**Kick-off: motorised bed leg trainer**

Hospitals and care homes want to exercise the legs of patients who cannot leave bed. We need a motor-driven pedal trainer on wheels that one person rolls to the bed and sets up. We weld and assemble rehabilitation equipment and sell it through medical dealers, whose fitters carry ordinary hand tools.

- Volume 1,000 a year. Factory cost aim: 2,800 euros. We can pay for at most ten moulding and casting tools.
- Patients up to 135 kg. Their lower legs load the pedals with 200 N, 10 kg a foot.
- Pedalling at 1 to 60 rpm, 13 Nm continuous and 21 Nm peak, helping or braking the patient. Without power the pedals must turn freely.
- 230 V mains, 120 W at most.
- The pedals' centre must be set anywhere from 850 to 1,100 mm above the floor, and over 300 mm toward the patient. The last 100 mm are set by hand with the feet in, against 200 N.
- Usable from the foot of the bed or from either side.
- The undercarriage passes under bed frames 110 mm off the floor and round bed bases 800 mm wide. The trainer passes an 800 mm doorway.
- Mass up to 105 kg. It must neither roll nor tip in training, at any setting.
- Staff may load foot controls with 300 N and hand controls with 200 N.
- IEC 60601-1, type BF. A stop button must work without software. Gaps beside the turning cranks must be at least 25 mm (ISO 13854).
- Wiped daily with disinfectant, so no cables hang outside at the joints.

**Design reasoning**

**What the loads ask**

The bed carries the trunk, so the trainer sees 200 N of legs, far out on an arm. The base may go under the bed but the pedals stand over it, which makes this a C-shaped machine: low legs, a column at the foot end, an arm over the mattress. Everything else follows from that overhang.

With the arm and the fine adjustment right out, the crank stands 1,238 mm ahead of the column. The legs give 200 N × 1.24 m = 248 Nm there. About 22 kg of boom and head add some 207 Nm, so the column carries 455 Nm.

**A base that is narrow at the door and wide at the bed**

Fixed legs can't both pass an 800 mm door and straddle an 800 mm base. I let each leg turn on an upright 25 mm pin. Parallel, they are 670 mm wide outside, or 736 with the front castors turned to their widest. Turned out by 15 degrees, they leave about 930 mm between the tips, and 870 between castors turned inward. Farther back the gap narrows, so they straddle an 800 mm base only with their last 260 mm.

One hand lever moves both through two tie rods. 200 N at its knob, 500 mm above the pivot, against eyes at 34 mm gives 3 kN in a rod. A 9.5 mm rod, about 300 mm between eyes, buckles at about 9 kN.

The legs are 60.3 mm square tube. Ahead of the hood and two small tabs at its edge, their top, plugs included, lies 96 mm above the floor, which leaves room for 75 mm castors and little else.

**Standing still**

Braked castors are the cheap answer, but the front pair is under the bed where no foot reaches. I lift the trainer off its castors instead. A see-saw pedal at the rear swings a frame that presses the rear pads down and, through bars inside the legs, the front pads too. The pedal comes to rest 4 degrees past dead centre, so the trainer's weight keeps it locked. Unlocked, the pads stand about 10 mm clear.

Without ballast the trainer weighs 92 kg, and a peak push of 300 N on a pedal at its farthest out would tip it. So two blocks of 76 mm square bar, 5.5 kg each, are welded to the rear castor arms under the hood.

If all 1.21 kN of trainer and legs stood on the rear pads, the two cam followers would share 1,210 × 156 / 80 = 2.4 kN. Each 6 mm stud then bends at about 350 MPa, to be checked against the follower maker's limit. The slotted tongues are S355 because the followers roll on their edges.

For a front pad I reckon with 755 N, half of trainer, legs and that push, since the front pads carry it all when the rear ones are about to lift. Through the lift bars this becomes 1.65 kN at their pivot, 258 mm ahead of the leg's pin: 426 Nm, or 278 MPa in the pin. With the head turned to the side, one front pad carries more than half. Even all 1.51 kN on it would make 556 MPa, so I make the pin from 42CrMo4, quenched and tempered, which yields at 750.

**Height and reach without jamming**

An electric column would be pleasant to use, but it adds a second drive, and the cost aim settles it: one motor for the pedals, hands for the rest. A gas spring carries the rising weight to within about 30 N.

Two stock square tubes, 57.15 and 47.6 mm, slide in each other with 1.8 mm between them. Plain plastic slides lose here. At full lift the bearing points are 123 mm apart, and the empty arm's 207 Nm presses each with 1.7 kN. At a friction of 0.2 that drags 0.7 kN, more than a nurse will push. So the overhang bears on needle-bearing rollers, at 3.7 kN each with the legs on. In the lift, polyamide pads only take up the play.

Both tubes are S355. The mast bends at 455 Nm / 7,100 mm³ = 64 MPa. A 300 N push on the farthest pedal makes that 119, and 6.9 kN on each roller, for which the needle bearings must be checked. The inner roller runs on a hard stainless strip bonded to the outer tube's wall. Side rollers take the sideways moment when the head is turned. The reach uses the same tubes and rollers, but side pads in place of side rollers at the arm's end. One die-cast collar serves both mouths.

A wing screw at each collar clamps the inner tube. 4 Nm on M8 press with about 2.5 kN and hold some 500 N, against 200 N of legs and the spring's 30. A peak push of 300 N on a pedal makes that 530 N, and the arm slips down. The lift needs a gas spring that locks, which costs more. Such a spring is released by a pin in its rod's end, and ours is bolted into the column's foot, so the way from there to the nurse's hand has to be worked out.

**Turning the head, setting the knee**

For work from the side, the head swivels 90 degrees each way on a hollow 35 mm pin, indexed every 45 degrees. The pin passes through the square guide below and is welded to both walls, so the 135 Nm from head and legs becomes a pair of forces in the planes of those walls. 

Fine setting needs force with the feet in. A Tr16×4 screw pushes 200 N with about 0.35 Nm, or 10 N at the handwheel's grip, with the slide's friction on top, and it holds itself.

**A crank that lets go**

A worm gearbox would be compact, but it wouldn't turn freely from the patient's side. I use two ribbed-belt stages of about 4:1 and no holding brake. Taking 92 % for the belts, 0.9 Nm at the motor gives 13 Nm at the crank. The 1.3 Nm from 10 A would give about 19, so the board allows 11.1 A for the brief's peak of 21. At a pedal radius of 70 mm that is 300 N.

The crankshaft runs in two 6003 bearings in a tube held by plates at both ends. The housing is 160 mm wide round the motor and narrows to 100 mm between the cranks. That leaves 28 mm beside the crank faces and 26 at their bolt caps. The step in the housing ends 85 mm short of the crankshaft, so the cranks' tips pass it at 26 mm too; at 77 mm they would have only 19.

Continuous braking returns up to 82 W. A 6.8 ohm resistor takes 109 W at 27.2 V. A braking peak of 21 Nm at 60 rpm leaves 121 W after the belts, so what the motor itself loses there must be worked out. I put it in the base, since the head is closed.

**Leads through moving tubes**

Mains stays in the base. A three-core 24 V lead rises in a coil round the gas spring's rod, crosses the elbow, stretches in a second coil inside the arm, and enters the hollow swivel pin on its axis, where it only twists. It parts at a plug behind a hatch in the boom, so head and boom can be separated. The stop button clears a latch in hardware.

**What we make, and how**

At 1,000 a year the structure is sawn tube and laser-cut plate, welded and mostly powder coated; the inner sliding tubes are chromed or stainless. Pivots and bearing seats are finished after welding, because weld shrinkage would put them out of line. The hood is folded sheet and the foot shells are rolled sheet, which saves large moulds. Tools go where shape pays: two head shells, two panel halves, foot cover, two kinds of pad, lever boot and collar. That makes nine. Motor, gas spring, supply, screen, castors, bearings and rod ends are bought.

The base is built first, then its electrics, then the hood goes over the column. Mast and boom are assembled on a bench and lowered in. The head is built separately and hung in the boom's sleeve, and cranks and foot shells come last. A dealer can change cranks, boards, belts or castors with hand tools. The bearings are set in retaining compound and are a workshop job.

**Check against the brief**

- Cost: not costed; to be done before release, with the locking gas spring and the hold on the bed's frame in it. Hand adjustment, a single motor, stock tube and the folded hood serve it.
- Tools: met, nine.
- Torque and speed: 13 Nm and the peak of 21 met at low speed. Missed at the top: 13 Nm at 60 rpm is 82 W at the crank, and after losses the 110 W supply allows about 12 Nm. As 10 A would give only about 19 Nm, the peak current is 10 × 21 / 19 = 11.1 A, and motor and board are specified for it. That the belts don't slip is to be tested. The board shuts the motor off at 12 A, so it's to be tested that the peak stays clear of that. But 21 Nm at 60 rpm is 132 W at the crank, so this current gives the peak only at lower speed. At 60 rpm, will 12 Nm do, for the peak too, or may we draw more than 120 W?
- Mains 120 W: to be tested. It needs 92 % efficiency from the supply.
- Free pedals without power: met by the layout; drag to be tested.
- Crank height: met, 764 to 1,244 mm. Holding it is missed: a peak push brings 530 N on a clamp that holds 500.
- Reach: met, 270 + 110 = 380 mm. The last 110 are by screw.
- Use from either side: missed where the bed's base stops the legs' tips. With the head turned square, the crank gets 795 mm ahead of the column and the tips 756, so it stands 39 mm past the base's edge, and the middle of an 800 mm base is 400 in. Do your beds' bases leave the foot end clear? If not, the boom must be longer, and tipping and ballast worked out again.
- Bed frame: met, 96 mm, from 66 mm ahead of the column's axis; hood and tabs behind that are higher and stay outside the bed.
- Bed base: missed in part. The tips pass round it, with 870 mm at worst, but an 800 mm base stops the legs after about 260 mm. Is that enough? If not, the legs must open wider, on a new linkage. That brings the front pads nearer the column, so tipping and ballast must then be worked out again.
- Doorway: met, 736 mm.
- Mass: estimated at 103 kg, 11 kg of it ballast, to be weighed.
- Tipping: with everything out and the legs spread, I estimate 150 to 200 N on the rear pads without ballast. A 300 N push on a pedal at its farthest out would tip that, with 300 × 0.71 = 213 Nm against 200 × 0.89 = 178 at best. The ballast's 107 N, 0.77 m behind the front pads, add 83 Nm, which makes 216 to 261. To be tested, for the lower figure is hardly enough, and only 2 kg more are allowed. The base has to stay heavy for this. A level pull of 300 N toward the patient, on a pedal 1.31 m up, makes 394 Nm and tips it all the same. Against that the base needs a hold on the bed's frame, still to be designed; tipping with the head turned is also to be reckoned.
- Rolling: the castors hang only 3 mm off the floor when locked, so on a worse floor one may touch. To be tested.
- Control loads: the tie rods meet 200 N. The rest of the lever, the wing screws and the handwheel aren't calculated for it yet and must be. The pedal's strength at 300 N is to be tested; I expect about 155 N to work it.
- Finger gaps: met, 26 mm at the housing's step and at the bolt caps, 28 beside the crank faces.
- Legs' load of 200 N: mast and boom carry it at low stress; the whole path is to be tested.
- Stop button: met, the latch needs no software.
- Cables: met, none outside. IEC 60601-1 and resistance to disinfectant: to be tested.

The model that follows doesn't have the locking gas spring or the hold on the bed's frame yet. Both must be in before we release the trainer, and I need answers to all three questions above.

design.py (build123d, millimetres) builds the pieces and their assembly, and ends with product, the parts list, where each made piece names the folder of its shop programs. Its other words: bodies: what moves as one, the first standing still; joins: how the copies of a body hold; joints: a tree, each at 0 in the pose drawn; stops: copies that meet at the end of a range; loops: pins that close a linkage; couples: gears, screws, belts and cables; followers: pushed along until they touch; springs: their two ends; cables: drawn only; order: each copy with the way it comes from, and how far; show: about six seconds of the product at work; along: threaded on before the wire is fixed; bends: pressed aside as the other moves; carries: the load of its use; yearly: how many are made in a year; spec: the ratings, loads, sizes and flows of such a product; drives: what moves each axis; tools: tool points with their payload; unit: two parts of one bought reducer or screw. Part 1 of 5:

FILE: design.py
"""Motorised bed trainer on a spreading chassis: floor lock, two legs, lift, reach, swivel, knee slide, crank drive and panel."""

import math
from functools import cache

from build123d import *


# Stock
SHEET = 3.04  # 11 gauge
PLATE_5 = 4.76
PLATE_6 = 6.35
PLATE_8 = 7.94
PLATE_10 = 9.53
PLATE_13 = 12.7
OUTER, OUTER_R = 57.15, 6  # square tube of column, beams, boom and carriage, and its corners; the nearest stock
INNER, INNER_R = 47.625, 4.5
LEG = 60.325  # square tube of the legs
TUBE_WALL = 3
PRESS = 0.02  # the hole for a dowel or a needle bearing is so much under size
RING_PRESS, RING_PLAY = 0.01, 0.02  # a ball bearing's journal (k5) is so much over size, and its seat (H7) so much
DRAFT = 1

# Hood; x = 0 is the column's axis
CLEARANCE = 33  # under hood and legs
HOOD_REAR, HOOD_KNEE = -350, 103  # x and z where the slope begins
HOOD_SHOULDER, HOOD_TOP = -235, 165  # and where it ends
HOOD_FRONT = 49
HOOD_BEND = 5
HOOD_SCREW_Z = 75
HOOD_OPENING = (-92, 30, 72)  # from, to, half width
HOOD_PLAY = 2.5  # between its rear wall, slope and top and the rails
RECESS, RECESS_END = 88, -119  # half width and front end of the pedal's recess
NOTCH_X, NOTCH_Y, NOTCH_Z = -21, 268, 95  # corner of the notch for a leg
PLUG_X = -284  # plugs over the rear pads' stems
PLUG_HOLE = 26
INLET_Y, INLET_Z = 232, 59
INLET_SIZE = (48, 28)  # IEC 60320 C18 module
INLET_PLAY = 0.3  # all round it in the plate
INLET_EARS = (60, 2.5)  # between its screws, thickness
INLET_NOTCH = (76, 78)  # width and top of the hood's notch round it
FOOT_COVER = (-118, 49, 78, 20)  # from, to, half width, height
FOOT_COVER_SEAM = (30.5, 0.8, 0.6)  # place, width, depth
FOOT_COVER_WALL = 2.5
FOOT_COVER_SCREWS = [(x, y) for x in (-104, 36) for y in (-56, 56)]

# Frame
LEG_Y = 305
PIVOT_X = 6  # a leg's upright pin
PIVOT_PIN = 25
BLOCK_Y, BLOCK_LENGTH = 278, 50  # the pin's block
REAR_PAD_X = -290
RAIL_Z = 35  # lower edge
REAR_BAR = 38.1  # its width
CASTOR_ARM = (-341, -125, 215)  # from, to, outer edge
BALLAST = (-235, -115, 76.2)  # from, to, square bar
REAR_CASTOR = (-195, 180)
SUPPLY = (95, 52, 34)
SUPPLY_AT = (-255, 160)  # on the far castor arm; the braking resistor lies opposite, on the near one
SUPPLY_HOLES = 76
RESISTOR = (65.5, 47.5, 24, 3.5)  # length, width, height, flange
RESISTOR_HOLES = (35, 37)
TERMINAL = (22, 24, 16, 3)  # length, width, height, flange
TERMINAL_AT, TERMINAL_HOLES = (-165, 128), 33
DIODE_AT = (-203, 128)  # in a housing of the terminal block's size
RAIL_CLIP = (-88, 92)  # holds the 24 V lead
RAIL_GROMMET = (-106, 147)  # for the resistor's lead
POWER_LEAD, SMALL_LEAD = 6.5, 4.5  # 3 x 1 mm2; the panel's and the resistor's lead

# Floor lock
ROCKER_HALF = 75.5
TREAD_TOP = (-218, 164)
TREAD_SLOPE = 29
TREAD_LENGTH = 166
TREAD_LIP = (26, 19)  # angle, length
ROCKER_AT = (-286, 106)  # under the middle of the tread
ROCKER_PLAY = 0.6  # at each side of rocker and pad frame
ROCKER_SWING = 55
CAM_RADIUS, CAM_PAST = 49, 4  # the follower's arm, and how far it stands past dead centre when locked
CAM_SLOT = 40  # slope of its slot
CAM_ROLLER, CAM_STUD = 16, 16  # KR16: diameter, length of its stud
CAM_SPACER = 5
LOCK_LIFT = 3  # the castors hang so far over the floor when the trainer stands on its pads
ARM_AT = (-134, 55)  # pivot of the pad frame
PAD_FRAME_Z = 35  # its underside
PAD_BAR = (-116, -77.9, 25.4)  # from, to, height
PAD_ARM = (44.45, 15.875, -306, -26)  # width, height, from, to
HEEL_X = -36  # where the lift bars' heel lies on the pad arm's tappet
HEEL_BLOCK = (31.75, 15.875)  # length, height
HEEL_PINS = 9  # from its middle
RETURN_SPRING = (1.6, 18, 6, 51)  # wire, outside, active coils, free length
FULCRUM = (264, 62)  # pivot of the lift bars
FULCRUM_BLOCK = (44, 38.1)  # length, section
FULCRUM_SCREWS = (28, 25)
LIFT_BAR_Y = 19.5
LIFT_BAR_Z = 40  # lower edge, from the pivot forward
PAD_SOCKET = 25.4  # square bar

# Legs
LEG_REAR, LEG_END = -16, 668.5
LEG_SLANT = 16  # of the front end
LEG_TAB = (53, 66, 26)  # from, to, height
LEG_BUSH = (28, 20, 35, 1.5)  # outside, length, flange, its thickness
TIP_X = 756
TIP_GAP = 0.8
TIP_EDGE = 4
NOSE_BLOCK = (641, 47.625, 53.975)  # rear end, width, height
NOSE_SCREWS = [(650.5, y) for y in (-12, 12)]
FRONT_PAD_X = 620
PAD_WINDOW = (41, 47, 3.5)  # in the leg's underside: length, width, corners
FRONT_CASTOR_X = 736
CASTOR_D = 75
CASTOR_TRAIL = 20
CASTOR_WIDTH = 58
PAD = (100, 56)
PAD_SOLE = 2
PAD_EDGE = 2
PAD_BLOCK = (25.4, 28.575, 21.5)  # length, width, height
PAD_BOLT_Z = 20

# Spreading lever
LEVER_X, LEVER_BEND_Z = -70, 188
LEVER_LEAN = 5.3
LEVER_D = 25.4
LEVER_WALL = 2
BALL_Z = 635
BALL_D = 46
BOOT = [(0, 26, 37), (6, 26, 36.8), (12, 26, 36), (24, 25, 30), (33, 19.5, 22), (42, 17, 18), (50, 16, 16.5), (60, 15, 15.2), (70, 14.4, 14.4)]  # height, half length, half width
BOOT_NECK = 56  # from here up it grips the lever
LEVER_PIVOT_Z = 135
LEVER_GUIDE = 62  # radius of the slot that stops it
LEVER_ARM = 34  # radius of the tie rods' eyes
LEVER_SWING = 28
LEVER_STUD = 12
TANG = (19.6, 66)  # width and length of the plate's end in the tube
TANG_BEND = 16  # inside radius
LEVER_START, LEVER_BOLT = 12, 22  # along the lever from its bend
FRICTION_WASHER = 2.5
ROD_END_LENGTH, ROD_END_WIDTH = 36, 12  # DIN ISO 12240-4 K, M8
EYE_COLLAR = (22, 11, 4)  # of a rod end's stud: diameter on the plate, diameter under the ball, height
EYE_SHANK, EYE_PIN = (12, 15.5), (8, 23.5)  # its ends in the plate and in the ball: thread, length
TIE_ROD = (252, 9.525, 20)  # length, diameter, length of its M8 ends

# Lift and reach
COLUMN_FOOT = 22
COLUMN_TOP = 634
BOOM_Z = 960
BOOM_START = 89
SWIVEL_X = 535
LIFT = (-18, 462)
REACH = (-10, 260)
ARM_END = 490
MAST_FOOT, MAST_MITRE = 51, 25
SPRING_X, SPRING_PIN_Z = 5.5, 876
GAS_SPRING = (28, 10, 322, 854)  # cylinder, rod, cylinder from, to
GAS_PISTON = 828
GAS_EYE = (14, 10, 11)  # its neck, its width, length of the stud that it is screwed on
GAS_STUD = 9
GAS_SEAT = (8.6, 20)  # hole in the column's foot, and the countersink that leads the rod into it
REACH_STOP_X = 170
STOP_BOSS = (9, 14, 4)  # spigot, diameter, height
COIL_RADIUS = 9.75  # of the 24 V lead's two coiled lengths
LIFT_COIL = (269, 34)  # length, turns; it stretches to 3.3 times its closed length, and keeps a bore of 11.9
REACH_COIL = (34, 191, 22)  # start, length, turns; it stretches to 3.2 times, and never leaves the elbow arm
LEAD_ANGLE, LEAD_TIES_Z = 150, (350, 590, 830)  # where the lead is tied to the gas spring's cylinder
LEAD_BRACKET = (20, 13, 976)  # width, inner face from the gas spring's axis, top
BRACKET_CLIP = (11.5, 969)  # x and z of its clip's screw
LEAD_BAR = (250, 511, 944, 963)  # x from and to, z from and to
BAR_CLIPS = [(x, 950) for x in (262, 436)]
BAR_SCREWS = [(505, z) for z in (948.5, 958.5)]
BOOM_PLUG_X = 464
STANDOFF = (4.2, 10)  # self-clinching, M3: shank, length
STANDOFF_SINK = (3.4, 6.9)  # hole and countersink for its screw
CABLE_HOLE = (SPRING_X + COIL_RADIUS, 41)  # x and z on the column's far side
GROMMET = (12, 15)  # hole, flange
HATCH = (491, 30)  # under the boom, for the 24 V lead's plug and grommet: place, diameter
SLIDE_PAD = (28, 34, 1.25)  # length, width, thickness
PAD_RAMP = (3, 0.5)  # its lead-in
PAD_SHIM = (27, 0.4)  # diameter and usual thickness; picked at assembly to leave 0.2 of play
SLIDE_PEG = 10
END_PAD = 18  # from the guide's end to its pads
ROLLER_PAD = 40  # from the end of mast and elbow arm to theirs
END_ROLLER = (16, 41, 11)  # in these two ends: diameter, length, distance from the end
ROLLER_NOTCH = (42, 20.5, 4.6, 3.5)  # width, length, depth, corners
TRACK = (44, 1.21, 15)  # hard strip under an end roller: width, thickness, length past the roller's travel
SIDE_ROLLER = (12, 24)  # diameter, length; picked at assembly in steps of 0.05
SIDE_PLAY = 0.05  # at each of them
SIDE_ROLLER_Z = 85  # of the pair in the mast's foot
SIDE_WINDOW = (24.6, 17, 3.5)  # for one of these: length, height, corners
SIDE_PIN = 5
FOOT_PIN, COLLAR_PIN = 47, (-26, 45)  # its length in the foot; its start and length in a collar
SIDE_BEARING = (9, 9)  # HK 0509: outside, length
MOUTH_LIP = 1.6
MOUTH_EAR = (23.8, 0.3)  # half width, and the bevel that follows the tube's corner
COLLAR = 33  # half width
COLLAR_CROWN = (-15, 12, 40.5)  # its sides swell over the side rollers: from, to, half width
COLLAR_POCKETS = [(-21, -16.5, 30.5), (16.5, 27, 33.5)]  # even out its wall beside them: from, to, half width
COLLAR_EDGE = 3.5
COLLAR_Z = (-24, -9, 28)  # lower edge, chin and top, from the tube's end
COLLAR_NOSE = 50.5
COLLAR_SKIRT = 22  # it reaches so far toward the side opposite the clamp screw
GATE_FLAT = 7.5  # on its hidden corner
COLLAR_RIB, COLLAR_BOSS, CLAMP_Z = 45.4, 49.8, -12  # where the clamp screw goes in
RIB_WIDTH = 23
COLLAR_PLAY = 0.2  # of its milled socket
COLLAR_SCREWS = [(y, -15) for y in (-9, 9)]  # in the face opposite the roller
COLLAR_SINK = (5.5, 11.6)  # their holes and countersinks
ROLLER = (22, 55)  # diameter, length
ROLLER_Z = 13
ROLLER_PIN = 8
ROLLER_BEARING = (12, 10)  # HK 0810: outside, length
KNOB = (69, 34, 19)  # across the wings, height, neck
KNOB_THREAD = 12  # of its stud lies in the knob
STUD_HEAD = (13, 5.3)  # the hexagon that is moulded in
STUD_LENGTHS = (32, 32, 24, 52)  # lift, reach, swivel, knee

# Handle
HUB_D = 76.2
HUB_Z = (807, 905)
HUB_WALL = 5.56
HUB_PLATE = 71
HUB_SCREWS_Z = (822, 890)
HANDLE_Z = 849
HANDLE_D = 28.575
HANDLE_WALL = 2
HANDLE_HOLE = 28.7
HANDLE_REACH = 440
HANDLE_SLOPE = 11
HANDLE_HALF = 125  # half width
HANDLE_BEND = 60

# Swivel
SWIVEL = 90  # each way
SLEEVE_D = 53.975
SLEEVE_Z = (881, 1013)
SLEEVE_BORE = 36
SWIVEL_CLAMP_Z = 979
INDEX_Z = 919
INDEX_PIN, INDEX_STROKE = 8, 6
INDEX_BODY = (14, 9)  # thread, length
INDEX_STEP = 45
INDEX_SLOT = (INDEX_PIN + 0.05, 1)  # width, and how far the plunger may stand high or low in it
THRUST_RING = 3
SWIVEL_PIN = 35
SWIVEL_BORE = 16
SWIVEL_SPIGOT = 25  # in the guide's lower wall
PIN_PORT = (19, 12)  # the lead screw's hole through the pin, and how much higher it is on the duct's side
SWIVEL_BUSH = (41, 20)  # the upper one: outside, length
LOWER_BUSH, LOWER_BUSHES_Z = (39, 15), (885, 928)  # these two take the head's moment
SWIVEL_WINDOW = (4.5, 945, 970)  # its floor beyond the axis, from, to
SLEEVE_CABLE = (14, 964)  # hole, height
SWIVEL_STOP_Z = 906
STOP_GROOVE = (9.525, 11.5)  # width, distance of its five flats from the axis
STOP_DOG = (7, 5.25, 12.6)  # DIN 915 M10: diameter, length, distance from the axis
CAP_HEIGHT = 8
CAP_THREAD = (27, 1.5, 14)  # diameter, pitch, length
PANEL_STOP = (4, 8, 9.25)  # dowel in the swivel pin: diameter, length, distance from the axis
POST_SCREW_ANGLE = 135

# Panel
POST_D = 27
POST_SHOULDER_Z = 1041
POST_NECK = 20
POST_SPIGOT = 18
POST_BORE = 9.6  # passes the panel lead's plug
POST_DOWEL = (5, 8, 4.5)  # diameter, length, distance from the axis
POST_SEAL_Z = -10  # from its shoulder
PANEL_Z = (1044, 1198)
PANEL_HALF_DEPTH = 19
PANEL_WIDTH = 215
PANEL_WALL = 2.5
PANEL_SLOT = 14  # half length of the post's notch
PANEL_TURN, PANEL_TILT = 153.4, 13  # each way
TILT_Z = 1061
TILT_BUSH = (6, 12, 14)  # torque hinge: pin, square body, its length
TILT_SEAT = (13, 22, 25)  # its two saddles and the rib behind it, across
SCREEN, SCREEN_Y = (156, 88), 76  # 7 inch
STOP_KEY = (-68, 8, 22)  # across, up, diameter
POWER_KEY = (62, 8, 12)
LAMP = (80, 8, 3)
PANEL_SCREWS = [(-94, -4), (94, -4), (-94, 123), (94, 123), (-22, 16), (22, 16)]
PANEL_BOARD = (110, 60)
PANEL_BOARD_AT, PANEL_BOARD_Z = (47, 72), -8
PANEL_BOARD_HOLES = (96, 48)
PANEL_PLUGS = {"link": (-33, -27), "stop": (-12, -27), "power": (15, -27), "lamp": (33, -27), "screen": (-52, 0)}

# Knee slide
KNEE = (-5, 105)
GUIDE_X = (392, 863)
GUIDE_Z = 855
KNEE_CLAMP_X = 720
KNEE_CLAMP_HOLE = 21  # in the shells, under the knob's neck
HANDWHEEL_D = 96
HANDWHEEL_X = 357
CARRIAGE_X = (595.2, 866)
NUT_X = 690
LEAD = 4  # Tr16x4
LEAD_SCREW_END = 820
DRIVE_PIN = 8
THRUST_BEARING = (18, 5.5)  # F10-18M: outside, height
DUCT = (34, STANDOFF[1], 1.21)  # keeps the leads off screw and nut: width, height, thickness
DUCT_X, DUCT_TIE_X = (SWIVEL_X + 19, 877), 870
DUCT_TONGUE = (16, 17)  # reaches into the swivel pin: width, length
DUCT_SCREWS = [(x, 9) for x in (575, 820)]

# Head
HEAD_TAIL, HEAD_HEEL = 411, 436  # upper and lower end of its slanted rear
HEAD_STEP, HEAD_STEP_Z = 590, 817
HEAD_NOSE = 966
HEAD_Z = (716, 918)
HEAD_CORNERS = (48, 62, 76)  # heel, chin, brow
HEAD_EDGE = 12
HEAD_WAIST = (736, 788)  # it narrows between these, 26 clear of the cranks' tips
HEAD_WIDE, HEAD_NARROW = 80, 50  # half widths
HEAD_WALL = 3
PLATE_FIXINGS = [(607, 817), (800, 732), (942, 800), (899, 885)]  # shell screws that pass the head plate
SHELL_FIXINGS = [(450, 792), (476, 742), (625, 900), (810, 900)]  # those from shell to shell
SHELL_SPACER = 50

# Belt drive
HEAD_PLATE_Y = -22.5  # its near face
BEARING_Y = -27  # near end of both bearing tubes
CRANK_BEARING_Y, COUNTER_BEARING_Y = 38, 13  # their far ends
CRANK_TUBE_D, COUNTER_TUBE_D = 44.45, 38.1
COUNTER_AT = (693, 784)
SHAFT_D = 17
JOURNAL, PEDAL_JOURNAL, CRANK_JOURNAL = [(d + RING_PRESS) / 2 for d in (12, 15, 17)]  # for bearings 6001, 6002 and 6003
CRANK_SHOULDER = 21  # between its bearings
END_FLOAT = 0.2  # between the outer rings and their shoulders
KEY = (5, 16)  # DIN 6885 A
WIPER = (16.2, 24, 1.5)  # bore, outside, thickness
LARGE_PULLEY, SMALL_PULLEY = 108, 25
PULLEY_WIDTH = 15
PULLEY_BOSS = 2.5
RIB_PITCH, RIBS = 2.34, 6  # ISO 9982 PJ
BELT_BACK = 2
IDLER_AT = (768, 752)
IDLER_D = 40  # the least that a PJ belt bears on its back
MOTOR = (80, 94)  # diameter, length
MOTOR_AT = (538, 763)
MOTOR_Y = -42  # its flange
MOTOR_SCREWS = 56  # pitch circle
MOTOR_BELT_Y = -49
BRACKET_X = (MOTOR_AT[0] - 36, 626)
BRACKET_WEB_X = 588
BRACKET_Z = (727, 803)
BRACKET_SCREWS = [(612, 758), (612, 790)]
BRACKET_SLOT = 4  # each way
MOTOR_BOARD = (120, 74)
MOTOR_BOARD_AT = (776, 783)
MOTOR_BOARD_HOLES = (110, 64)
BOARD_SPACER = 12
MOTOR_PLUGS = {"supply": (58, -19), "panel": (46, 2), "index": (30, 30), "motor": (-53, 4), "encoder": (-4, 30)}
SUPPLY_PEG = (MOTOR_PLUGS["supply"][0] - 4.6, MOTOR_PLUGS["supply"][1])  # holds that plug's socket
HEAD_CLIPS = [(924, 854), (904, 849)]  # hold the 24 V lead and the panel lead upright, under their slack loops
CLIP = (5, 1)  # from its screw to the lead's side, thickness
INDEX_RADIUS = 38  # of the magnet in the crank's pulley

# Cranks
CRANK_AT = (873, 782)
CRANK_RADIUS = 70
CRANK_Y = 78
CRANK_WIDTH = (32, 38)  # at the shaft, at the pedal
CRANK_TOP, CRANK_TIP = 20, 17  # beyond shaft and pedal
CRANK_SQUARE = 12
CRANK_SLIT = 1.6
CRANK_GROOVE = (29, 1.5)  # its middle above the pedal, depth
SLITTING_SAW = 63
CRANK_BOLT = 13  # above the shaft
BOLT_CAP = (16, 10)  # diameter, height

# Foot shells, from the pedal's axis: along the sole toward the heel, and up from the sole
SHELL_PITCH = (14.5, 44)  # near and far
SOLE_DROP = 58
SHELL_TOE, SHELL_HEEL = -109, 98
SHELL_PEAK = (22, 107)
HEEL_R, HEEL_ROLL = 45, 172  # radius and angle of the wall round the heel
HEEL_HEIGHT = (75, 49)  # on the crank's side, on the other
OUTER_WALL = (184, 33)  # length, height at its end
RIM = 6  # diameter of the soft bead on the wall's edge
PEDAL_HUB = (41.275, 30)  # diameter, length
PEDAL_SPACER = 6  # between its bearings
PEDAL_THREAD = (14, 1.25)  # in the crank
PEDAL_RELIEF = (12.3, 2)  # diameter, width
PEDAL_SOCKET = (6, 7, 9)  # for a hexagon key: size, depth, depth of its drilled hole
PEDAL_GAP = 1.3
PEDAL_COLLAR = 4.3

SIDES = (-1, 1)
X, Y, Z = Vector(1, 0, 0), Vector(0, 1, 0), Vector(0, 0, 1)
CUT, KEEP = Mode.SUBTRACT, Mode.INTERSECT


def sin(degrees):
    return math.sin(math.radians(degrees))


def cos(degrees):
    return math.cos(math.radians(degrees))


def tan(degrees):
    return math.tan(math.radians(degrees))


def turn(point, degrees, about=(0, 0)):
    u, v = point[0] - about[0], point[1] - about[1]
    return about[0] + u * cos(degrees) - v * sin(degrees), about[1] + u * sin(degrees) + v * cos(degrees)


def at(origin, way=Z, x_dir=None):
    return Location(Plane(origin, x_dir=x_dir, z_dir=way))


def upright(y, thickness=0):
    """Stands a flat piece up in the side view, with its middle at y."""
    return Pos(0, y + thickness / 2, 0) * Rot(90, 0, 0)


def outline(*corners):
    """A face through corners (x, y); a third number rounds the corner, or chamfers it if negative."""
    points, ends = [Vector(*c[:2]) for c in corners], []
    for k, (corner, point) in enumerate(zip(corners, points)):
        size = corner[2] if len(corner) > 2 else 0
        back, on = (points[k - 1] - point).normalized(), (points[(k + 1) % len(points)] - point).normalized()
        half = back.get_angle(on) / 2
        reach = size / tan(half) if size > 0 else -size
        crown = point + (back + on).normalized() * (size / sin(half) - size) if size > 0 else None
        ends.append((point + back * reach, crown, point + on * reach))
    edges = []
    for (start, crown, end), following in zip(ends, ends[1:] + ends[:1]):
        if crown is not None:
            edges.append(Edge.make_three_point_arc(start, crown, end))
        elif (end - start).length > 1e-6:
            edges.append(Edge.make_line(start, end))
        if (following[0] - end).length > 1e-6:
            edges.append(Edge.make_line(end, following[0]))
    face = Face(Wire(edges))
    return face if face.normal_at().Z > 0 else -face


def panel(x0, x1, y0, y1, radius=0):
    return outline((x0, y0, radius), (x1, y0, radius), (x1, y1, radius), (x0, y1, radius))


def square(size, radius=0):
    return panel(-size / 2, size / 2, -size / 2, size / 2, radius)


def oblong(start, end, width):
    along = (Vector(*end) - Vector(*start)).normalized() * (width / 2)
    across = Vector(-along.Y, along.X)
    a, b = Vector(*start) - along, Vector(*end) + along
    return outline(*[(p.X, p.Y, width / 2) for p in (a - across, b - across, b + across, a + across)])


def hexagon(across_flats):
    return outline(*[turn((across_flats / 2 / cos(30), 0), 60 * k) for k in range(6)])


def prism(face, start, end, mode=Mode.ADD, plane=Plane.XY, taper=0):
    """Extrudes a face from start to end along the plane's normal."""
    face = face if end > start else -face
    extrude(plane.offset(start) * face, abs(end - start), taper=taper, mode=mode)


def spin(*corners, mode=Mode.ADD):
    """Revolves corners (radius, z) about z."""
    revolve(Plane.XZ * outline(*corners), Axis.Z, mode=mode)


def rod(origin, way, diameter, length, mode=Mode.ADD):
    with Locations(at(origin, way)):
        Cylinder(diameter / 2, length, align=(Align.CENTER, Align.CENTER, Align.MIN), mode=mode)


def hole(origin, way, diameter, depth, blind=False):
    rod(origin, way, diameter, depth, CUT)
    if blind:
        with Locations(at(Vector(origin) + Vector(way).normalized() * depth, way)):
            Cone(diameter / 2, 0, diameter / 2 / tan(59), align=(Align.CENTER, Align.CENTER, Align.MIN), mode=CUT)


def countersink(origin, way, diameter):
    with Locations(at(origin, way)):
        Cone(diameter / 2, 0, diameter / 2, align=(Align.CENTER, Align.CENTER, Align.MIN), mode=CUT)


def holes(places, diameter, thickness):
    for place in places:
        hole((*place, 0), Z, diameter, thickness)


def boss(place, start, end, diameter, draft=0.6):
    """A round boss that widens from its free end, at start, to the wall."""
    with Locations(at((*place, start), Z * (end - start))):
        Cone(diameter / 2, diameter / 2 + abs(end - start) * tan(draft), abs(end - start), align=(Align.CENTER, Align.CENTER, Align.MIN))


def pocket(place, floor, mouth, diameter, draft=0.6):
    with Locations(at((*place, floor), Z * (mouth - floor))):
        Cone(diameter / 2, diameter / 2 + abs(mouth - floor) * tan(draft), abs(mouth - floor), align=(Align.CENTER, Align.CENTER, Align.MIN), mode=CUT)


def square_tube(size, radius, start, end, plane=Plane.XY):
    prism(square(size, radius), start, end, plane=plane)
    prism(square(size - 2 * TUBE_WALL, radius - TUBE_WALL), start, end, CUT, plane)


def corners_of(size, centre=(0, 0)):
    return [(centre[0] + u * size[0] / 2, centre[1] + v * size[1] / 2) for u in SIDES for v in SIDES]


# Places that follow from the sizes
HALF_WIDTH = LEG_Y + LEG / 2
LEG_Z, LEG_TOP = CLEARANCE + LEG / 2, CLEARANCE + LEG
BEAM_TOP = HOOD_TOP - SHEET
BEAM_Z, BEAM_BOTTOM = BEAM_TOP - OUTER / 2, BEAM_TOP - OUTER
CASTOR_TOP = LEG_TOP - PLATE_13
CRANK_BELT_Y = BEARING_Y - PULLEY_BOSS
HOOD_SLOPE = math.degrees(math.atan2(HOOD_TOP - HOOD_KNEE, HOOD_SHOULDER - HOOD_REAR))
PLUG_Z = HOOD_KNEE + (PLUG_X - HOOD_REAR) * tan(HOOD_SLOPE)
SLOPE_NORMAL = Vector(-sin(HOOD_SLOPE), 0, cos(HOOD_SLOPE))
RAIL_FACE = RECESS + PLATE_8
SUPPLY_SCREWS = [(SUPPLY_AT[0], SUPPLY_AT[1] + s * SUPPLY_HOLES / 2) for s in SIDES]
TERMINAL_SCREWS = [(TERMINAL_AT[0], TERMINAL_AT[1] + s * TERMINAL_HOLES / 2) for s in SIDES]
DIODE_SCREWS = [(DIODE_AT[0], DIODE_AT[1] + s * TERMINAL_HOLES / 2) for s in SIDES]
INLET_X = CASTOR_ARM[0] - SHEET
INLET_SCREWS = [(INLET_Y + s * INLET_EARS[0] / 2, INLET_Z) for s in SIDES]
CAM_AT = turn((ROCKER_AT[0], ROCKER_AT[1] - CAM_RADIUS), CAM_SLOT + CAM_PAST, ROCKER_AT)
CAM_END = turn(CAM_AT, -ROCKER_SWING, ROCKER_AT)
ARM_FROM_SLOT = turn((ARM_AT[0] - CAM_AT[0], ARM_AT[1] - CAM_AT[1]), -CAM_SLOT)
CAM_TRAVEL = math.sqrt(math.dist(CAM_END, ARM_AT) ** 2 - ARM_FROM_SLOT[1] ** 2) - ARM_FROM_SLOT[0]
TONGUE_Y = RECESS - ROCKER_PLAY - 1.5
TAPPET_Z = PAD_FRAME_Z + PAD_ARM[1]
HEEL_Z = TAPPET_Z + 4.4  # on the head of an M8 button screw
HEEL_TOP = HEEL_Z + HEEL_BLOCK[1]
HEEL_PINS_AT = [(HEEL_X + s * HEEL_PINS, HEEL_Z + HEEL_BLOCK[1] / 2) for s in SIDES]
PAD_TOP = PAD_SOLE + PLATE_6
LEVER_WAY = Vector(-sin(LEVER_LEAN), 0, cos(LEVER_LEAN))
LEVER_BEND = Vector(LEVER_X, 0, LEVER_BEND_Z)
LEVER_LENGTH = (BALL_Z - LEVER_BEND_Z) / cos(LEVER_LEAN)
LEVER_FACE = LEVER_X + PLATE_8 / 2
ROD_X = LEVER_FACE + EYE_COLLAR[2] + ROD_END_WIDTH / 2
LUG_TOP = LEG_TOP + PLATE_8
LEVER_EYES = [Vector(ROD_X, s * LEVER_ARM * sin(LEVER_SWING / 2), LEVER_PIVOT_Z - s * LEVER_ARM * cos(LEVER_SWING / 2)) for s in SIDES]
LEG_EYES = [Vector(ROD_X, s * LEG_Y, LUG_TOP + EYE_COLLAR[2] + ROD_END_WIDTH / 2) for s in SIDES]
STUDS_Z = (LEVER_PIVOT_Z, LEVER_PIVOT_Z - LEVER_GUIDE)
DIAGONAL = Vector(-1, -1, 0).normalized()
INNER_CORNER = (INNER / 2 - INNER_R) * math.sqrt(2) + INNER_R
ROLLER_X = INNER / 2 + ROLLER[0] / 2
GUIDE_TOP = GUIDE_Z + INNER / 2
CAP_Z = SLEEVE_Z[1] + THRUST_RING
POST_Z = CAP_Z + CAP_HEIGHT
HEAD_PLATE_BACK = HEAD_PLATE_Y + PLATE_5
FIXINGS = sorted(PLATE_FIXINGS + SHELL_FIXINGS)  # the first four lie in the wide part
INDEX_AT = (CRANK_AT[0] + INDEX_RADIUS, CRANK_AT[1])
GROOVE_FLATS = range(90 - SWIVEL, 91 + SWIVEL, 45)  # the stop screw is on the far side
FOOT_TOP = COLUMN_FOOT + PLATE_10
BORE = OUTER / 2 - TUBE_WALL  # from an outer tube's axis to its wall
END_ROLLER_AT = BORE - TRACK[1] - END_ROLLER[0] / 2  # and to the end roller's axis
END_ROLLERS = [at((-END_ROLLER_AT, 0, MAST_FOOT + END_ROLLER[2]), Y), at((ARM_END - END_ROLLER[2], 0, BOOM_Z + END_ROLLER_AT), Y)]
FOOT_ROLLER_Y, COLLAR_ROLLER_Y = BORE - SIDE_PLAY - SIDE_ROLLER[0] / 2, INNER / 2 + SIDE_PLAY + SIDE_ROLLER[0] / 2
MAST_PADS, ARM_PADS, GUIDE_PADS = (X,), (Y, -Y, -Z), (Y, -Y, Z, -Z)  # rollers take the other sides
TIED_LEAD = turn(((GAS_SPRING[0] + POWER_LEAD) / 2, 0), LEAD_ANGLE)  # from the gas spring's axis
BAR_FACE = BORE - STANDOFF[1]
DUCT_FLOOR = INNER / 2 - TUBE_WALL - DUCT[1]


# ---- Frame: one MAG weldment ----


def make_column():
    with BuildPart() as part:
        square_tube(OUTER, OUTER_R, FOOT_TOP, COLUMN_TOP)
        hole(Z * (COLUMN_TOP + CLAMP_Z) + DIAGONAL * 40, -DIAGONAL, 9, 12)  # for the clamp screw
        hole((CABLE_HOLE[0], OUTER / 2, CABLE_HOLE[1]), -Y, GROMMET[0], TUBE_WALL)  # cable way
        for y, z in COLLAR_SCREWS:
            hole((-OUTER / 2, y, COLUMN_TOP + z), X, 5, TUBE_WALL)
    return part.part


COLUMN_TRACK = (FOOT_TOP, END_ROLLERS[0].position.Z + LIFT[1] + TRACK[2])
BOOM_TRACK = (END_ROLLERS[1].position.X - REACH[1] - TRACK[2], END_ROLLERS[1].position.X - REACH[0] + TRACK[2])


def track(start, end):
    """Hard spring strip, bonded into the outer tube. It takes the end roller's contact, and with it the wall bends at 160 MPa under the rated load"""
    with BuildPart() as part:
        prism(panel(start, end, -TRACK[0] / 2, TRACK[0] / 2, 2), 0, TRACK[1])
    return part.part


def make_column_track():
    return track(*COLUMN_TRACK)


def make_column_foot():  # carries the gas spring
    with BuildPart() as part:
        prism(square(OUTER + 10, 8), 0, PLATE_10)
        holes([(SPRING_X, 0)], GAS_SEAT[0], PLATE_10)
        countersink((SPRING_X, 0, PLATE_10), -Z, GAS_SEAT[1])
    return part.part


def make_beam():
    with BuildPart() as part:
        square_tube(OUTER, OUTER_R, 0, BLOCK_Y - OUTER / 2)
    return part.part


def make_pivot_block():  # holds a leg's pin
    with BuildPart() as part:
        prism(square(OUTER), 0, BLOCK_LENGTH, plane=Plane.XZ.rotated((0, 0, 180)))
        hole((PIVOT_X, LEG_Y - BLOCK_Y, -OUTER / 2), Z, PIVOT_PIN, OUTER)
        hole((-OUTER / 2, LEG_Y - BLOCK_Y, 0), X, 8, OUTER / 2)
    return part.part


def hood_corners(inset, bend=HOOD_BEND + SHEET):
    """Knee, shoulder and front corner of the hood, so far inside its skin."""
    knee = (HOOD_REAR + inset, HOOD_KNEE - inset * tan(45 - HOOD_SLOPE / 2), bend - inset)
    shoulder = (HOOD_SHOULDER + inset * tan(HOOD_SLOPE / 2), HOOD_TOP - inset, bend - inset)
    return knee, shoulder, (HOOD_FRONT - inset, HOOD_TOP - inset, bend - inset)


def make_rail():
    """A wall of the pedal's recess; it carries the rocker and the pad frame. Its front end places the hood."""
    knee, shoulder, _ = hood_corners(SHEET + HOOD_PLAY)
    front, gap = HOOD_FRONT - SHEET, (PAD_BAR[0] - 6, PAD_BAR[1] + 6)
    with BuildPart() as part:
        prism(outline(
            knee, (knee[0], RAIL_Z, 2), (gap[0], RAIL_Z, 5), (gap[0], 66, 4), (gap[1], 66, 4), (gap[1], 55, 4), (front, 55, 3), (front, BEAM_BOTTOM, 3),
            (-OUTER / 2, BEAM_BOTTOM), (-OUTER / 2, 134), (ROD_X - 14, 134, 6), (ROD_X - 14, shoulder[1], 3), shoulder), 0, PLATE_8)
        holes([ROCKER_AT, ARM_AT], 10, PLATE_8)
        holes([(ROD_X, 105)], 29, PLATE_8)  # the lower tie rod's way
        holes([CAM_AT], CAM_ROLLER + 3, PLATE_8)  # the cam follower goes in here
        holes([RAIL_CLIP], 3, PLATE_8)
        holes([RAIL_GROMMET], GROMMET[0], PLATE_8)
        hole((front, HOOD_SCREW_Z, PLATE_8 / 2), -X, 4, 13, blind=True)
    return part.part


def make_rear_bar():  # ties the rails between the castor arms
    with BuildPart() as part:
        prism(panel(CASTOR_ARM[1] - REAR_BAR, CASTOR_ARM[1], -RECESS, RECESS), 0, PLATE_13)
    return part.part


def make_castor_arm():
    """Holds a rear castor upright, and the supply or the braking resistor, whose heat it spreads into the frame"""
    rear, front, edge = CASTOR_ARM
    clear = (ROCKER_AT[0] + 18, RAIL_FACE + 16)  # of the spanner on the rocker's nut
    with BuildPart() as part:
        prism(outline((front, RAIL_FACE), (front, edge, 20), (rear, edge), (rear, clear[1], 4), (*clear, 6), (clear[0], RAIL_FACE)), 0, PLATE_13)
        holes([REAR_CASTOR], 10, PLATE_13)
        holes(SUPPLY_SCREWS, 4.5, PLATE_13)
        holes(corners_of(RESISTOR_HOLES, SUPPLY_AT), 4, PLATE_13)
        holes(TERMINAL_SCREWS + DIODE_SCREWS, 3, PLATE_13)
    return part.part


def make_ballast():
    """Welded to a castor arm's outer edge, it keeps a push of 300 N on a pedal from tipping the trainer"""
    start, end, size = BALLAST
    with BuildPart() as part:
        prism(panel(start, end, -size / 2, size / 2), 0, size)
    return part.part


def make_inlet_plate():  # the mains side is wired on the frame, and the hood lifts off over it
    (y0, z0), *_, (y1, z1) = corners_of(INLET_SIZE, (INLET_Y, INLET_Z))
    with BuildPart() as part:
        prism(panel(y0 - 18, y1 + 14, RAIL_Z, LEG_TOP, 3), 0, SHEET)
        prism(panel(y0 - INLET_PLAY, y1 + INLET_PLAY, z0 - INLET_PLAY, z1 + INLET_PLAY, 1.5), 0, SHEET, CUT)
        holes(INLET_SCREWS, 3, SHEET)
    return part.part


def make_recess_wall():
    with BuildPart() as part:
        prism(panel(-RECESS, RECESS, -34, -HOOD_PLAY), 0, SHEET)
    return part.part


def make_lever_stud():  # pivot and guide of the lever plate
    shoulder, r = -OUTER / 2 - LEVER_FACE - FRICTION_WASHER, LEVER_STUD / 2
    with BuildPart() as part:
        spin((0, 0), (11, 0, -0.5), (11, shoulder, -0.3), (r, shoulder), (r, shoulder + 32, -1), (0, shoulder + 32))
    return part.part


# ---- Hood: folded steel, welded and powder coated ----


def make_hood_skin():
    half = HALF_WIDTH - SHEET
    with BuildPart() as part:
        prism(outline((HOOD_REAR, CLEARANCE), *hood_corners(0), (HOOD_FRONT, CLEARANCE), (HOOD_FRONT - SHEET, CLEARANCE),
                      *hood_corners(SHEET)[::-1], (HOOD_REAR + SHEET, CLEARANCE)), -half, half, plane=Plane.XZ)
        prism(panel(HOOD_REAR - 10, RECESS_END, -RECESS, RECESS), 0, HOOD_TOP, CUT)
        prism(panel(*HOOD_OPENING[:2], -HOOD_OPENING[2], HOOD_OPENING[2], 4), BEAM_TOP, HOOD_TOP, CUT)
        for s in SIDES:
            prism(panel(s * NOTCH_Y, s * HALF_WIDTH, 0, NOTCH_Z), 0, HOOD_FRONT, CUT, Plane.YZ)
            hole((PLUG_X, s * LEG_Y, PLUG_Z), -SLOPE_NORMAL, PLUG_HOLE, SHEET)
            hole((HOOD_FRONT, s * (RECESS + PLATE_8 / 2), HOOD_SCREW_Z), -X, 5, SHEET)
        for place in FOOT_COVER_SCREWS:
            hole((*place, HOOD_TOP), -Z, 4, SHEET)
        prism(panel(INLET_Y - INLET_NOTCH[0] / 2, INLET_Y + INLET_NOTCH[0] / 2, 0, INLET_NOTCH[1], 3), HOOD_REAR, HOOD_REAR + SHEET, CUT, Plane.YZ)
    return part.part


def make_hood_side():
    with BuildPart() as part:
        prism(outline((HOOD_REAR, CLEARANCE, 1), *hood_corners(0), (HOOD_FRONT, NOTCH_Z, 1), (NOTCH_X, NOTCH_Z, 1.5), (NOTCH_X, CLEARANCE, 1)), 0, SHEET)
    return part.part


def make_rail_strip():  # soft, between rail and hood
    edges = []
    for inset in (SHEET, SHEET + HOOD_PLAY):
        start = (HOOD_REAR + 12 + inset * sin(HOOD_SLOPE), HOOD_KNEE + 12 * tan(HOOD_SLOPE) - inset * cos(HOOD_SLOPE))
        edges.append([start, hood_corners(inset)[1], (RECESS_END, HOOD_TOP - inset)])
    with BuildPart() as part:
        prism(outline(*edges[0], *edges[1][::-1]), 0, PLATE_8)
    return part.part


def foot_cover_body(inset):
    x0, x1, half, height = FOOT_COVER
    with BuildPart() as part:
        prism(panel(x0 + inset, x1 - inset, inset - half, half - inset, 5 - inset), 0, height - inset, taper=DRAFT)
        prism(outline((x0 - 5, 0), (x1 - inset + 0.1, 0), (x1 - inset - 0.6, height - inset + 0.01, 14 - inset), (x0 - 5, height - inset + 0.01)), -half, half, KEEP, Plane.XZ)
    return part.part


def make_foot_cover():
    """The black plate round the foot of the column."""
    height, (seam, width, depth) = FOOT_COVER[3], FOOT_COVER_SEAM
    with BuildPart() as part:
        add(foot_cover_body(0))
        prism(panel(seam - width / 4, seam + width / 4, -FOOT_COVER[2] - 1, FOOT_COVER[2] + 1), 0, height + 1, CUT, taper=-0.6)
        add(foot_cover_body(depth))
        add(foot_cover_body(FOOT_COVER_WALL), mode=CUT)
        for x, y in FOOT_COVER_SCREWS:
            with Locations((x, y, 0)):
                Cone(3.3, 3.6, height - 1.5, align=(Align.CENTER, Align.CENTER, Align.MIN))
            pocket((x, y), height - 3.5, 0, 2.6)
        prism(square(OUTER + 1, OUTER_R), height - 4, height + 1, CUT)
        prism(panel(LEVER_X - 12, LEVER_X + 6, -11, 38, 2), height - 4, height + 1, CUT)  # under the boot
    return part.part


# ---- Floor lock: the rocker swings the pad frame, which carries the rear pads and works the lift bars of the front ones ----
# A foot on the tread's raised rear end presses the pads down and lifts the castors off the floor; the rocker rests past dead centre.
# A foot on its upper end lets the trainer down on its castors, and the return springs raise the pads 10 mm clear.

TREAD_KNEE, ROCKER_FACE = -TREAD_LENGTH - 12, RECESS - ROCKER_PLAY


def on_tread(point):
    """A point of the side view, measured from the tread's upper edge and along its slope."""
    return turn((point[0] - TREAD_TOP[0], point[1] - TREAD_TOP[1]), -TREAD_SLOPE)


def rocker_cheek():
    """It reaches down round the cam follower"""
    low = [(*on_tread(p), r) for p, r in (((-170, 124), 8), ((CAM_AT[0] + 8, CAM_AT[1] - 17), 14), ((-335, 72), 30))]
    return [(0, -2 * SHEET), (0, -12, 6), *low, (-TREAD_LENGTH, -15, 5), (-TREAD_LENGTH, -2 * SHEET)]


def make_rocker():
    t, half, (lip_angle, lip) = SHEET, ROCKER_HALF, TREAD_LIP
    knee = TREAD_KNEE
    tip = turn((knee - lip, 0), lip_angle, (knee, 0))
    with BuildPart() as part:
        prism(outline((-half, -140), (-half, 0, 2 * t), (half, 0, 2 * t), (half, -140), (half - t, -140), (half - t, -t, t), (t - half, -t, t), (t - half, -140)), -TREAD_LENGTH, 40, plane=Plane.YZ)
        prism(outline((0, 1), *rocker_cheek(), (-TREAD_LENGTH, 1)), -half, half, KEEP, Plane.XZ)
        prism(outline((-TREAD_LENGTH, 0), (knee, 0, 2 * t), tip, (tip[0] + t * sin(lip_angle), tip[1] - t * cos(lip_angle)),
                      (knee + t * tan(lip_angle / 2), -t, t), (-TREAD_LENGTH, -t)), 2 * t - half, half - 2 * t, plane=Plane.XZ)
        for place, diameter in ((ROCKER_AT, 16), (CAM_AT, 6.3)):
            u, v = on_tread(place)
            hole((u, -half, v), Y, diameter, 2 * half)
    return part.part


def make_rocker_bush():
    flange = ROCKER_FACE - ROCKER_HALF
    with BuildPart() as part:
        spin((6.05, 0, -0.3), (7.8, 0, -0.3), (7.8, flange - 1.8), (11, flange - 1.8, -0.3), (11, flange, -0.3), (8.02, flange), (8.02, flange + 3.3, -0.3), (6.05, flange + 3.3, -0.3))
    return part.part


def make_pad_bar():
    half = LEG_Y - PAD_ARM[0] / 2
    with BuildPart() as part:
        prism(panel(*PAD_BAR[:2], -half, half), 0, PAD_BAR[2])
    return part.part


def make_pad_arm():  # the rear pad's stem behind, the tappet in front
    width, height, start, end = PAD_ARM
    with BuildPart() as part:
        prism(panel(start, end, -width / 2, width / 2), 0, height)
        holes([(REAR_PAD_X, 0)], 12, height)
        holes([(HEEL_X, 0)], 8, height)
    return part.part


def on_slot(along, across=0):
    return turn((CAM_AT[0] + along, CAM_AT[1] + across), CAM_SLOT, CAM_AT)


def make_tongue():
    """The cam follower runs in its slot, whose two ends stop the rocker"""
    rear, front, height = PAD_BAR
    top, end = ARM_AT[1] + 18, -CAM_TRAVEL - 16
    with BuildPart() as part:
        prism(outline((front, PAD_FRAME_Z + height), (front, top, 8), (-205, top, 30), (*on_slot(16, 16), 14), (*on_slot(end, 16), 15), (*on_slot(end, -18), 17),
                      (*on_slot(-CAM_TRAVEL + 14, -18), 20), (rear, PAD_FRAME_Z), (rear, PAD_FRAME_Z + height)), 0, PLATE_8)
        holes([ARM_AT], 14, PLATE_8)
        prism(oblong(on_slot(0.1 - CAM_TRAVEL), on_slot(-0.1), CAM_ROLLER + 0.3), 0, PLATE_8, CUT)
    return part.part


# ---- Legs ----


def slant_x(z, gap=TIP_GAP):
    return LEG_END + (z - LEG_Z) * tan(LEG_SLANT) + gap


def make_leg():
    with BuildPart() as part:
        square_tube(LEG, OUTER_R, LEG_REAR, TIP_X, Plane.YZ)
        split(bisect_by=Plane((LEG_END, 0, 0), z_dir=(-cos(LEG_SLANT), 0, sin(LEG_SLANT))))
        hole((PIVOT_X, 0, -LEG / 2), Z, 35, LEG)
        hole((FRONT_PAD_X, 0, LEG / 2), -Z, 20, TUBE_WALL)
        length, width, radius = PAD_WINDOW
        prism(panel(FRONT_PAD_X - length / 2, FRONT_PAD_X + length / 2, -width / 2, width / 2, radius), -LEG / 2, 0, CUT)
        for place in corners_of(FULCRUM_SCREWS, (FULCRUM[0], 0)) + NOSE_SCREWS:
            hole((*place, -LEG / 2), Z, 6.6, TUBE_WALL)
    return part.part


LEG_SLEEVE = BEAM_BOTTOM - LEG_BUSH[3] - CLEARANCE


def make_leg_sleeve():
    with BuildPart() as part:
        spin((LEG_BUSH[0] / 2, 0, -0.5), (17.45, 0, -0.5), (17.45, LEG_SLEEVE, -0.5), (LEG_BUSH[0] / 2, LEG_SLEEVE, -0.5))
    return part.part


def make_leg_lug():  # the tie rod's arm, and the return spring's seat
    with BuildPart() as part:
        prism(outline((ROD_X - 14, -14, 12), (-20, -24, 20), (PIVOT_X + 25, -24, 15), (PIVOT_X + 25, 24, 15), (-20, 24, 20), (ROD_X - 14, 14, 12)), 0, PLATE_8)
        holes([(PIVOT_X, 0)], 35.2, PLATE_8)
        holes([(ROD_X, 0)], EYE_SHANK[0], PLATE_8)
        holes([(HEEL_X, 0)], 8, PLATE_8)
    return part.part


def make_leg_tab():
    with BuildPart() as part:
        prism(outline((LEG_TAB[0], 0), (LEG_TAB[1], 0), (LEG_TAB[1], LEG_TAB[2], 2), (LEG_TAB[0], LEG_TAB[2], 2)), 0, PLATE_6)
    return part.part


LEG_PIN_Z = CLEARANCE - LEG_BUSH[3] - 0.2


def make_leg_pin():
    r, groove, top = PIVOT_PIN / 2 - 0.015, BEAM_Z - LEG_PIN_Z, BEAM_TOP - 3 - LEG_PIN_Z
    with BuildPart() as part:
        spin((0, -3), (17, -3, -0.5), (17, 0, -0.3), (r, 0), (r, groove - 4.2), (r - 1.5, groove - 4.2), (r - 1.5, groove + 4.2), (r, groove + 4.2), (r, top, -1), (0, top))
    return part.part

def make_lift_bar():
    """Two in each leg carry the front pad; their heel lies on the pad arm"""
    rear, front = HEEL_X - HEEL_BLOCK[0] / 2, FRONT_PAD_X + PAD_SOCKET / 2 + 3
    with BuildPart() as part:
        prism(outline((rear, HEEL_TOP + 2, 4), (rear, HEEL_Z, 3), (LEG_REAR, HEEL_Z, 50), (FULCRUM[0], LIFT_BAR_Z, 50), (front, LIFT_BAR_Z, 3),
                      (front, LIFT_BAR_Z + PAD_SOCKET + 1, 3), (FULCRUM[0], 86, 50), (LEG_REAR, 80, 30)), 0, PLATE_6)
        holes([FULCRUM], 12.2, PLATE_6)
        holes(HEEL_PINS_AT, 6 - PRESS, PLATE_6)
    return part.part


def make_pad_socket():  # welded between the lift bars
    with BuildPart() as part:
        prism(panel(-PAD_SOCKET / 2, PAD_SOCKET / 2, -LIFT_BAR_Y, LIFT_BAR_Y), 0, PAD_SOCKET)
        holes([(0, 0)], 12, PAD_SOCKET)
    return part.part


def make_heel_block():  # pinned between them once they have passed the leg's sleeve
    (length, height), half = HEEL_BLOCK, LIFT_BAR_Y - 0.2
    with BuildPart() as part:
        prism(panel(-length / 2, length / 2, -half, half), 0, height)
        hole((0, 0, height), -Z, 8, 12.5, blind=True)
        for s in SIDES:
            hole((s * HEEL_PINS, -half, height / 2), Y, 6 - PRESS, 2 * half)
    return part.part


def make_return_spring():  # 73 N with the pads down, 40 N with them up
    wire, outside, *_ = RETURN_SPRING
    with BuildPart() as part:
        rod((0, 0, 0), Z, outside, LEG_TOP - HEEL_TOP)
        holes([(0, 0)], outside - 2 * wire, LEG_TOP - HEEL_TOP)
    return part.part


def make_fulcrum():
    length, size = FULCRUM_BLOCK
    with BuildPart() as part:
        prism(panel(-length / 2, length / 2, -size / 2, size / 2), 0, size)
        hole((0, -size / 2, FULCRUM[1] - CLEARANCE - TUBE_WALL), Y, 12 - PRESS, size)
        holes(corners_of(FULCRUM_SCREWS), 6, size)
    return part.part


NOSE_PLATE = (CASTOR_TOP - CLEARANCE - PLATE_5 * sin(LEG_SLANT)) / cos(LEG_SLANT)


def make_nose_plate():
    with BuildPart() as part:
        prism(outline((-LEG / 2, 0), (-LEG / 2, -NOSE_PLATE, 5), (LEG / 2, -NOSE_PLATE, 5), (LEG / 2, 0)), 0, PLATE_5)
    return part.part


def make_nose_block():  # holds the tip in the leg's mouth
    (rear, width, height), floor = NOSE_BLOCK, CLEARANCE + TUBE_WALL
    with BuildPart() as part:
        prism(outline((rear, 0), (slant_x(floor), 0), (slant_x(floor + height), height), (rear, height)), -width / 2, width / 2, plane=Plane.XZ)
        for place in NOSE_SCREWS:
            hole((*place, 0), Z, 6, 15, blind=True)
    return part.part


TIP_ROOT = slant_x(CASTOR_TOP) - FRONT_CASTOR_X


def leg_tip_outline(root):
    return outline((root, -LEG / 2), (TIP_X - FRONT_CASTOR_X, -LEG / 2, 24), (TIP_X - FRONT_CASTOR_X, LEG / 2, 24), (root, LEG / 2))


def make_leg_tip():
    with BuildPart() as part:
        prism(leg_tip_outline(TIP_ROOT), 0, PLATE_13)
        fillet(part.faces().sort_by(Axis.Z)[-1].edges().sort_by(Axis.X)[1:], TIP_EDGE)
        split(bisect_by=Plane((TIP_ROOT, 0, 0), z_dir=(cos(LEG_SLANT), 0, -sin(LEG_SLANT))))
        holes([(0, 0)], 10, PLATE_13)
    return part.part


def pad_corners():
    a, b = PAD[0] / 2, PAD[1] / 2
    return [(-a, 7 - b, 9), (0, -b - 1, 140), (a, 7 - b, 9), (a, b - 7, 9), (0, b + 1, 140), (-a, b - 7, 9)]


def make_pad():
    with BuildPart() as part:
        prism(outline(*pad_corners()), 0, PLATE_6)
        fillet(part.faces().sort_by(Axis.Z)[-1].edges(), PAD_EDGE)
    return part.part


def make_pad_block():
    """Takes the stem, which a bolt in its side holds."""
    length, width, height = PAD_BLOCK
    with BuildPart() as part:
        prism(panel(-length / 2, length / 2, -width / 2, width / 2), 0, height)
        holes([(0, 0)], 12.2, height)
        hole((0, -width / 2, PAD_BOLT_Z - PAD_TOP), Y, 10, width / 2)
    return part.part


def make_pad_sole():
    with BuildPart() as part:
        prism(outline(*pad_corners()), 0, PAD_SOLE)
    return part.part


# ---- Spreading lever ----


def lever_plate_corners():
    """Seen along x, from the pivot: the sector below, and the neck up to the bend."""
    rim = LEVER_GUIDE + 17
    return [(-TANG[0] / 2, 47, 4), (-20, 42, 10), (-20, -rim, 14), (*turn((0, -rim - 3), LEVER_SWING / 2), 60), (*turn((18, -rim), LEVER_SWING), 14), (20, 0, 30), (TANG[0] / 2, 40, 30)]


def lever_guide_slot():
    r, w = LEVER_GUIDE, LEVER_STUD / 2 + 0.15
    arc = lambda radius: [Vector(*turn((0, -radius), a)) for a in (0, LEVER_SWING / 2, LEVER_SWING)]
    inner, outer = arc(r - w), arc(r + w)
    tips = Vector(0.1 - w, -r), Vector(*turn((w - 0.1, -r), LEVER_SWING))
    return Face(Wire([Edge.make_three_point_arc(*p) for p in (outer, (outer[2], tips[1], inner[2]), inner[::-1], (inner[0], tips[0], outer[0]))]))


def make_lever_plate():  # two-armed crank of the tie rods
    t, bend = PLATE_8, LEVER_BEND_Z - LEVER_PIVOT_Z
    shift = t / 2 * tan(LEVER_LEAN / 2)
    tip = [turn((s * t / 2, bend + TANG[1]), LEVER_LEAN, (0, bend)) for s in SIDES]
    with BuildPart() as part:
        prism(outline(*lever_plate_corners(), (TANG[0] / 2, 51), (-TANG[0] / 2, 51)), -t / 2, t / 2, plane=Plane.YZ)
        prism(outline((-t / 2, 51), (t / 2, 51), (t / 2, bend + shift, TANG_BEND + t), tip[1], tip[0], (-t / 2, bend - shift, TANG_BEND)), -TANG[0] / 2, TANG[0] / 2, plane=Plane.XZ)
        hole((-t / 2, 0, 0), X, LEVER_STUD + 0.1, t)
        for eye in LEVER_EYES:
            hole((-t / 2, eye.Y, eye.Z - LEVER_PIVOT_Z), X, EYE_SHANK[0], t)
        extrude(Plane.YZ * lever_guide_slot(), t, both=True, mode=CUT)
        across = Y.cross(LEVER_WAY)
        hole(Z * bend + LEVER_WAY * LEVER_BOLT - across * t, across, 5.2, 2 * t)
    return part.part


LEVER_END = LEVER_LENGTH - 19


def make_lever():
    with BuildPart() as part:
        spin((LEVER_D / 2 - LEVER_WALL, LEVER_START), (LEVER_D / 2, LEVER_START), (LEVER_D / 2, LEVER_END), (LEVER_D / 2 - LEVER_WALL, LEVER_END))
        hole((-LEVER_D / 2, 0, LEVER_BOLT), X, 5.2, LEVER_D)
    return part.part


def make_tie_rod():  # buckles at 9 kN; 200 N at the lever's knob give 3 kN
    length, diameter, end = TIE_ROD
    with BuildPart() as part:
        spin((0, 0), (4, 0, -0.6), (4, -end), (diameter / 2, -end - 1.5), (diameter / 2, end + 1.5 - length), (4, end - length), (4, -length, -0.6), (0, -length))
    return part.part
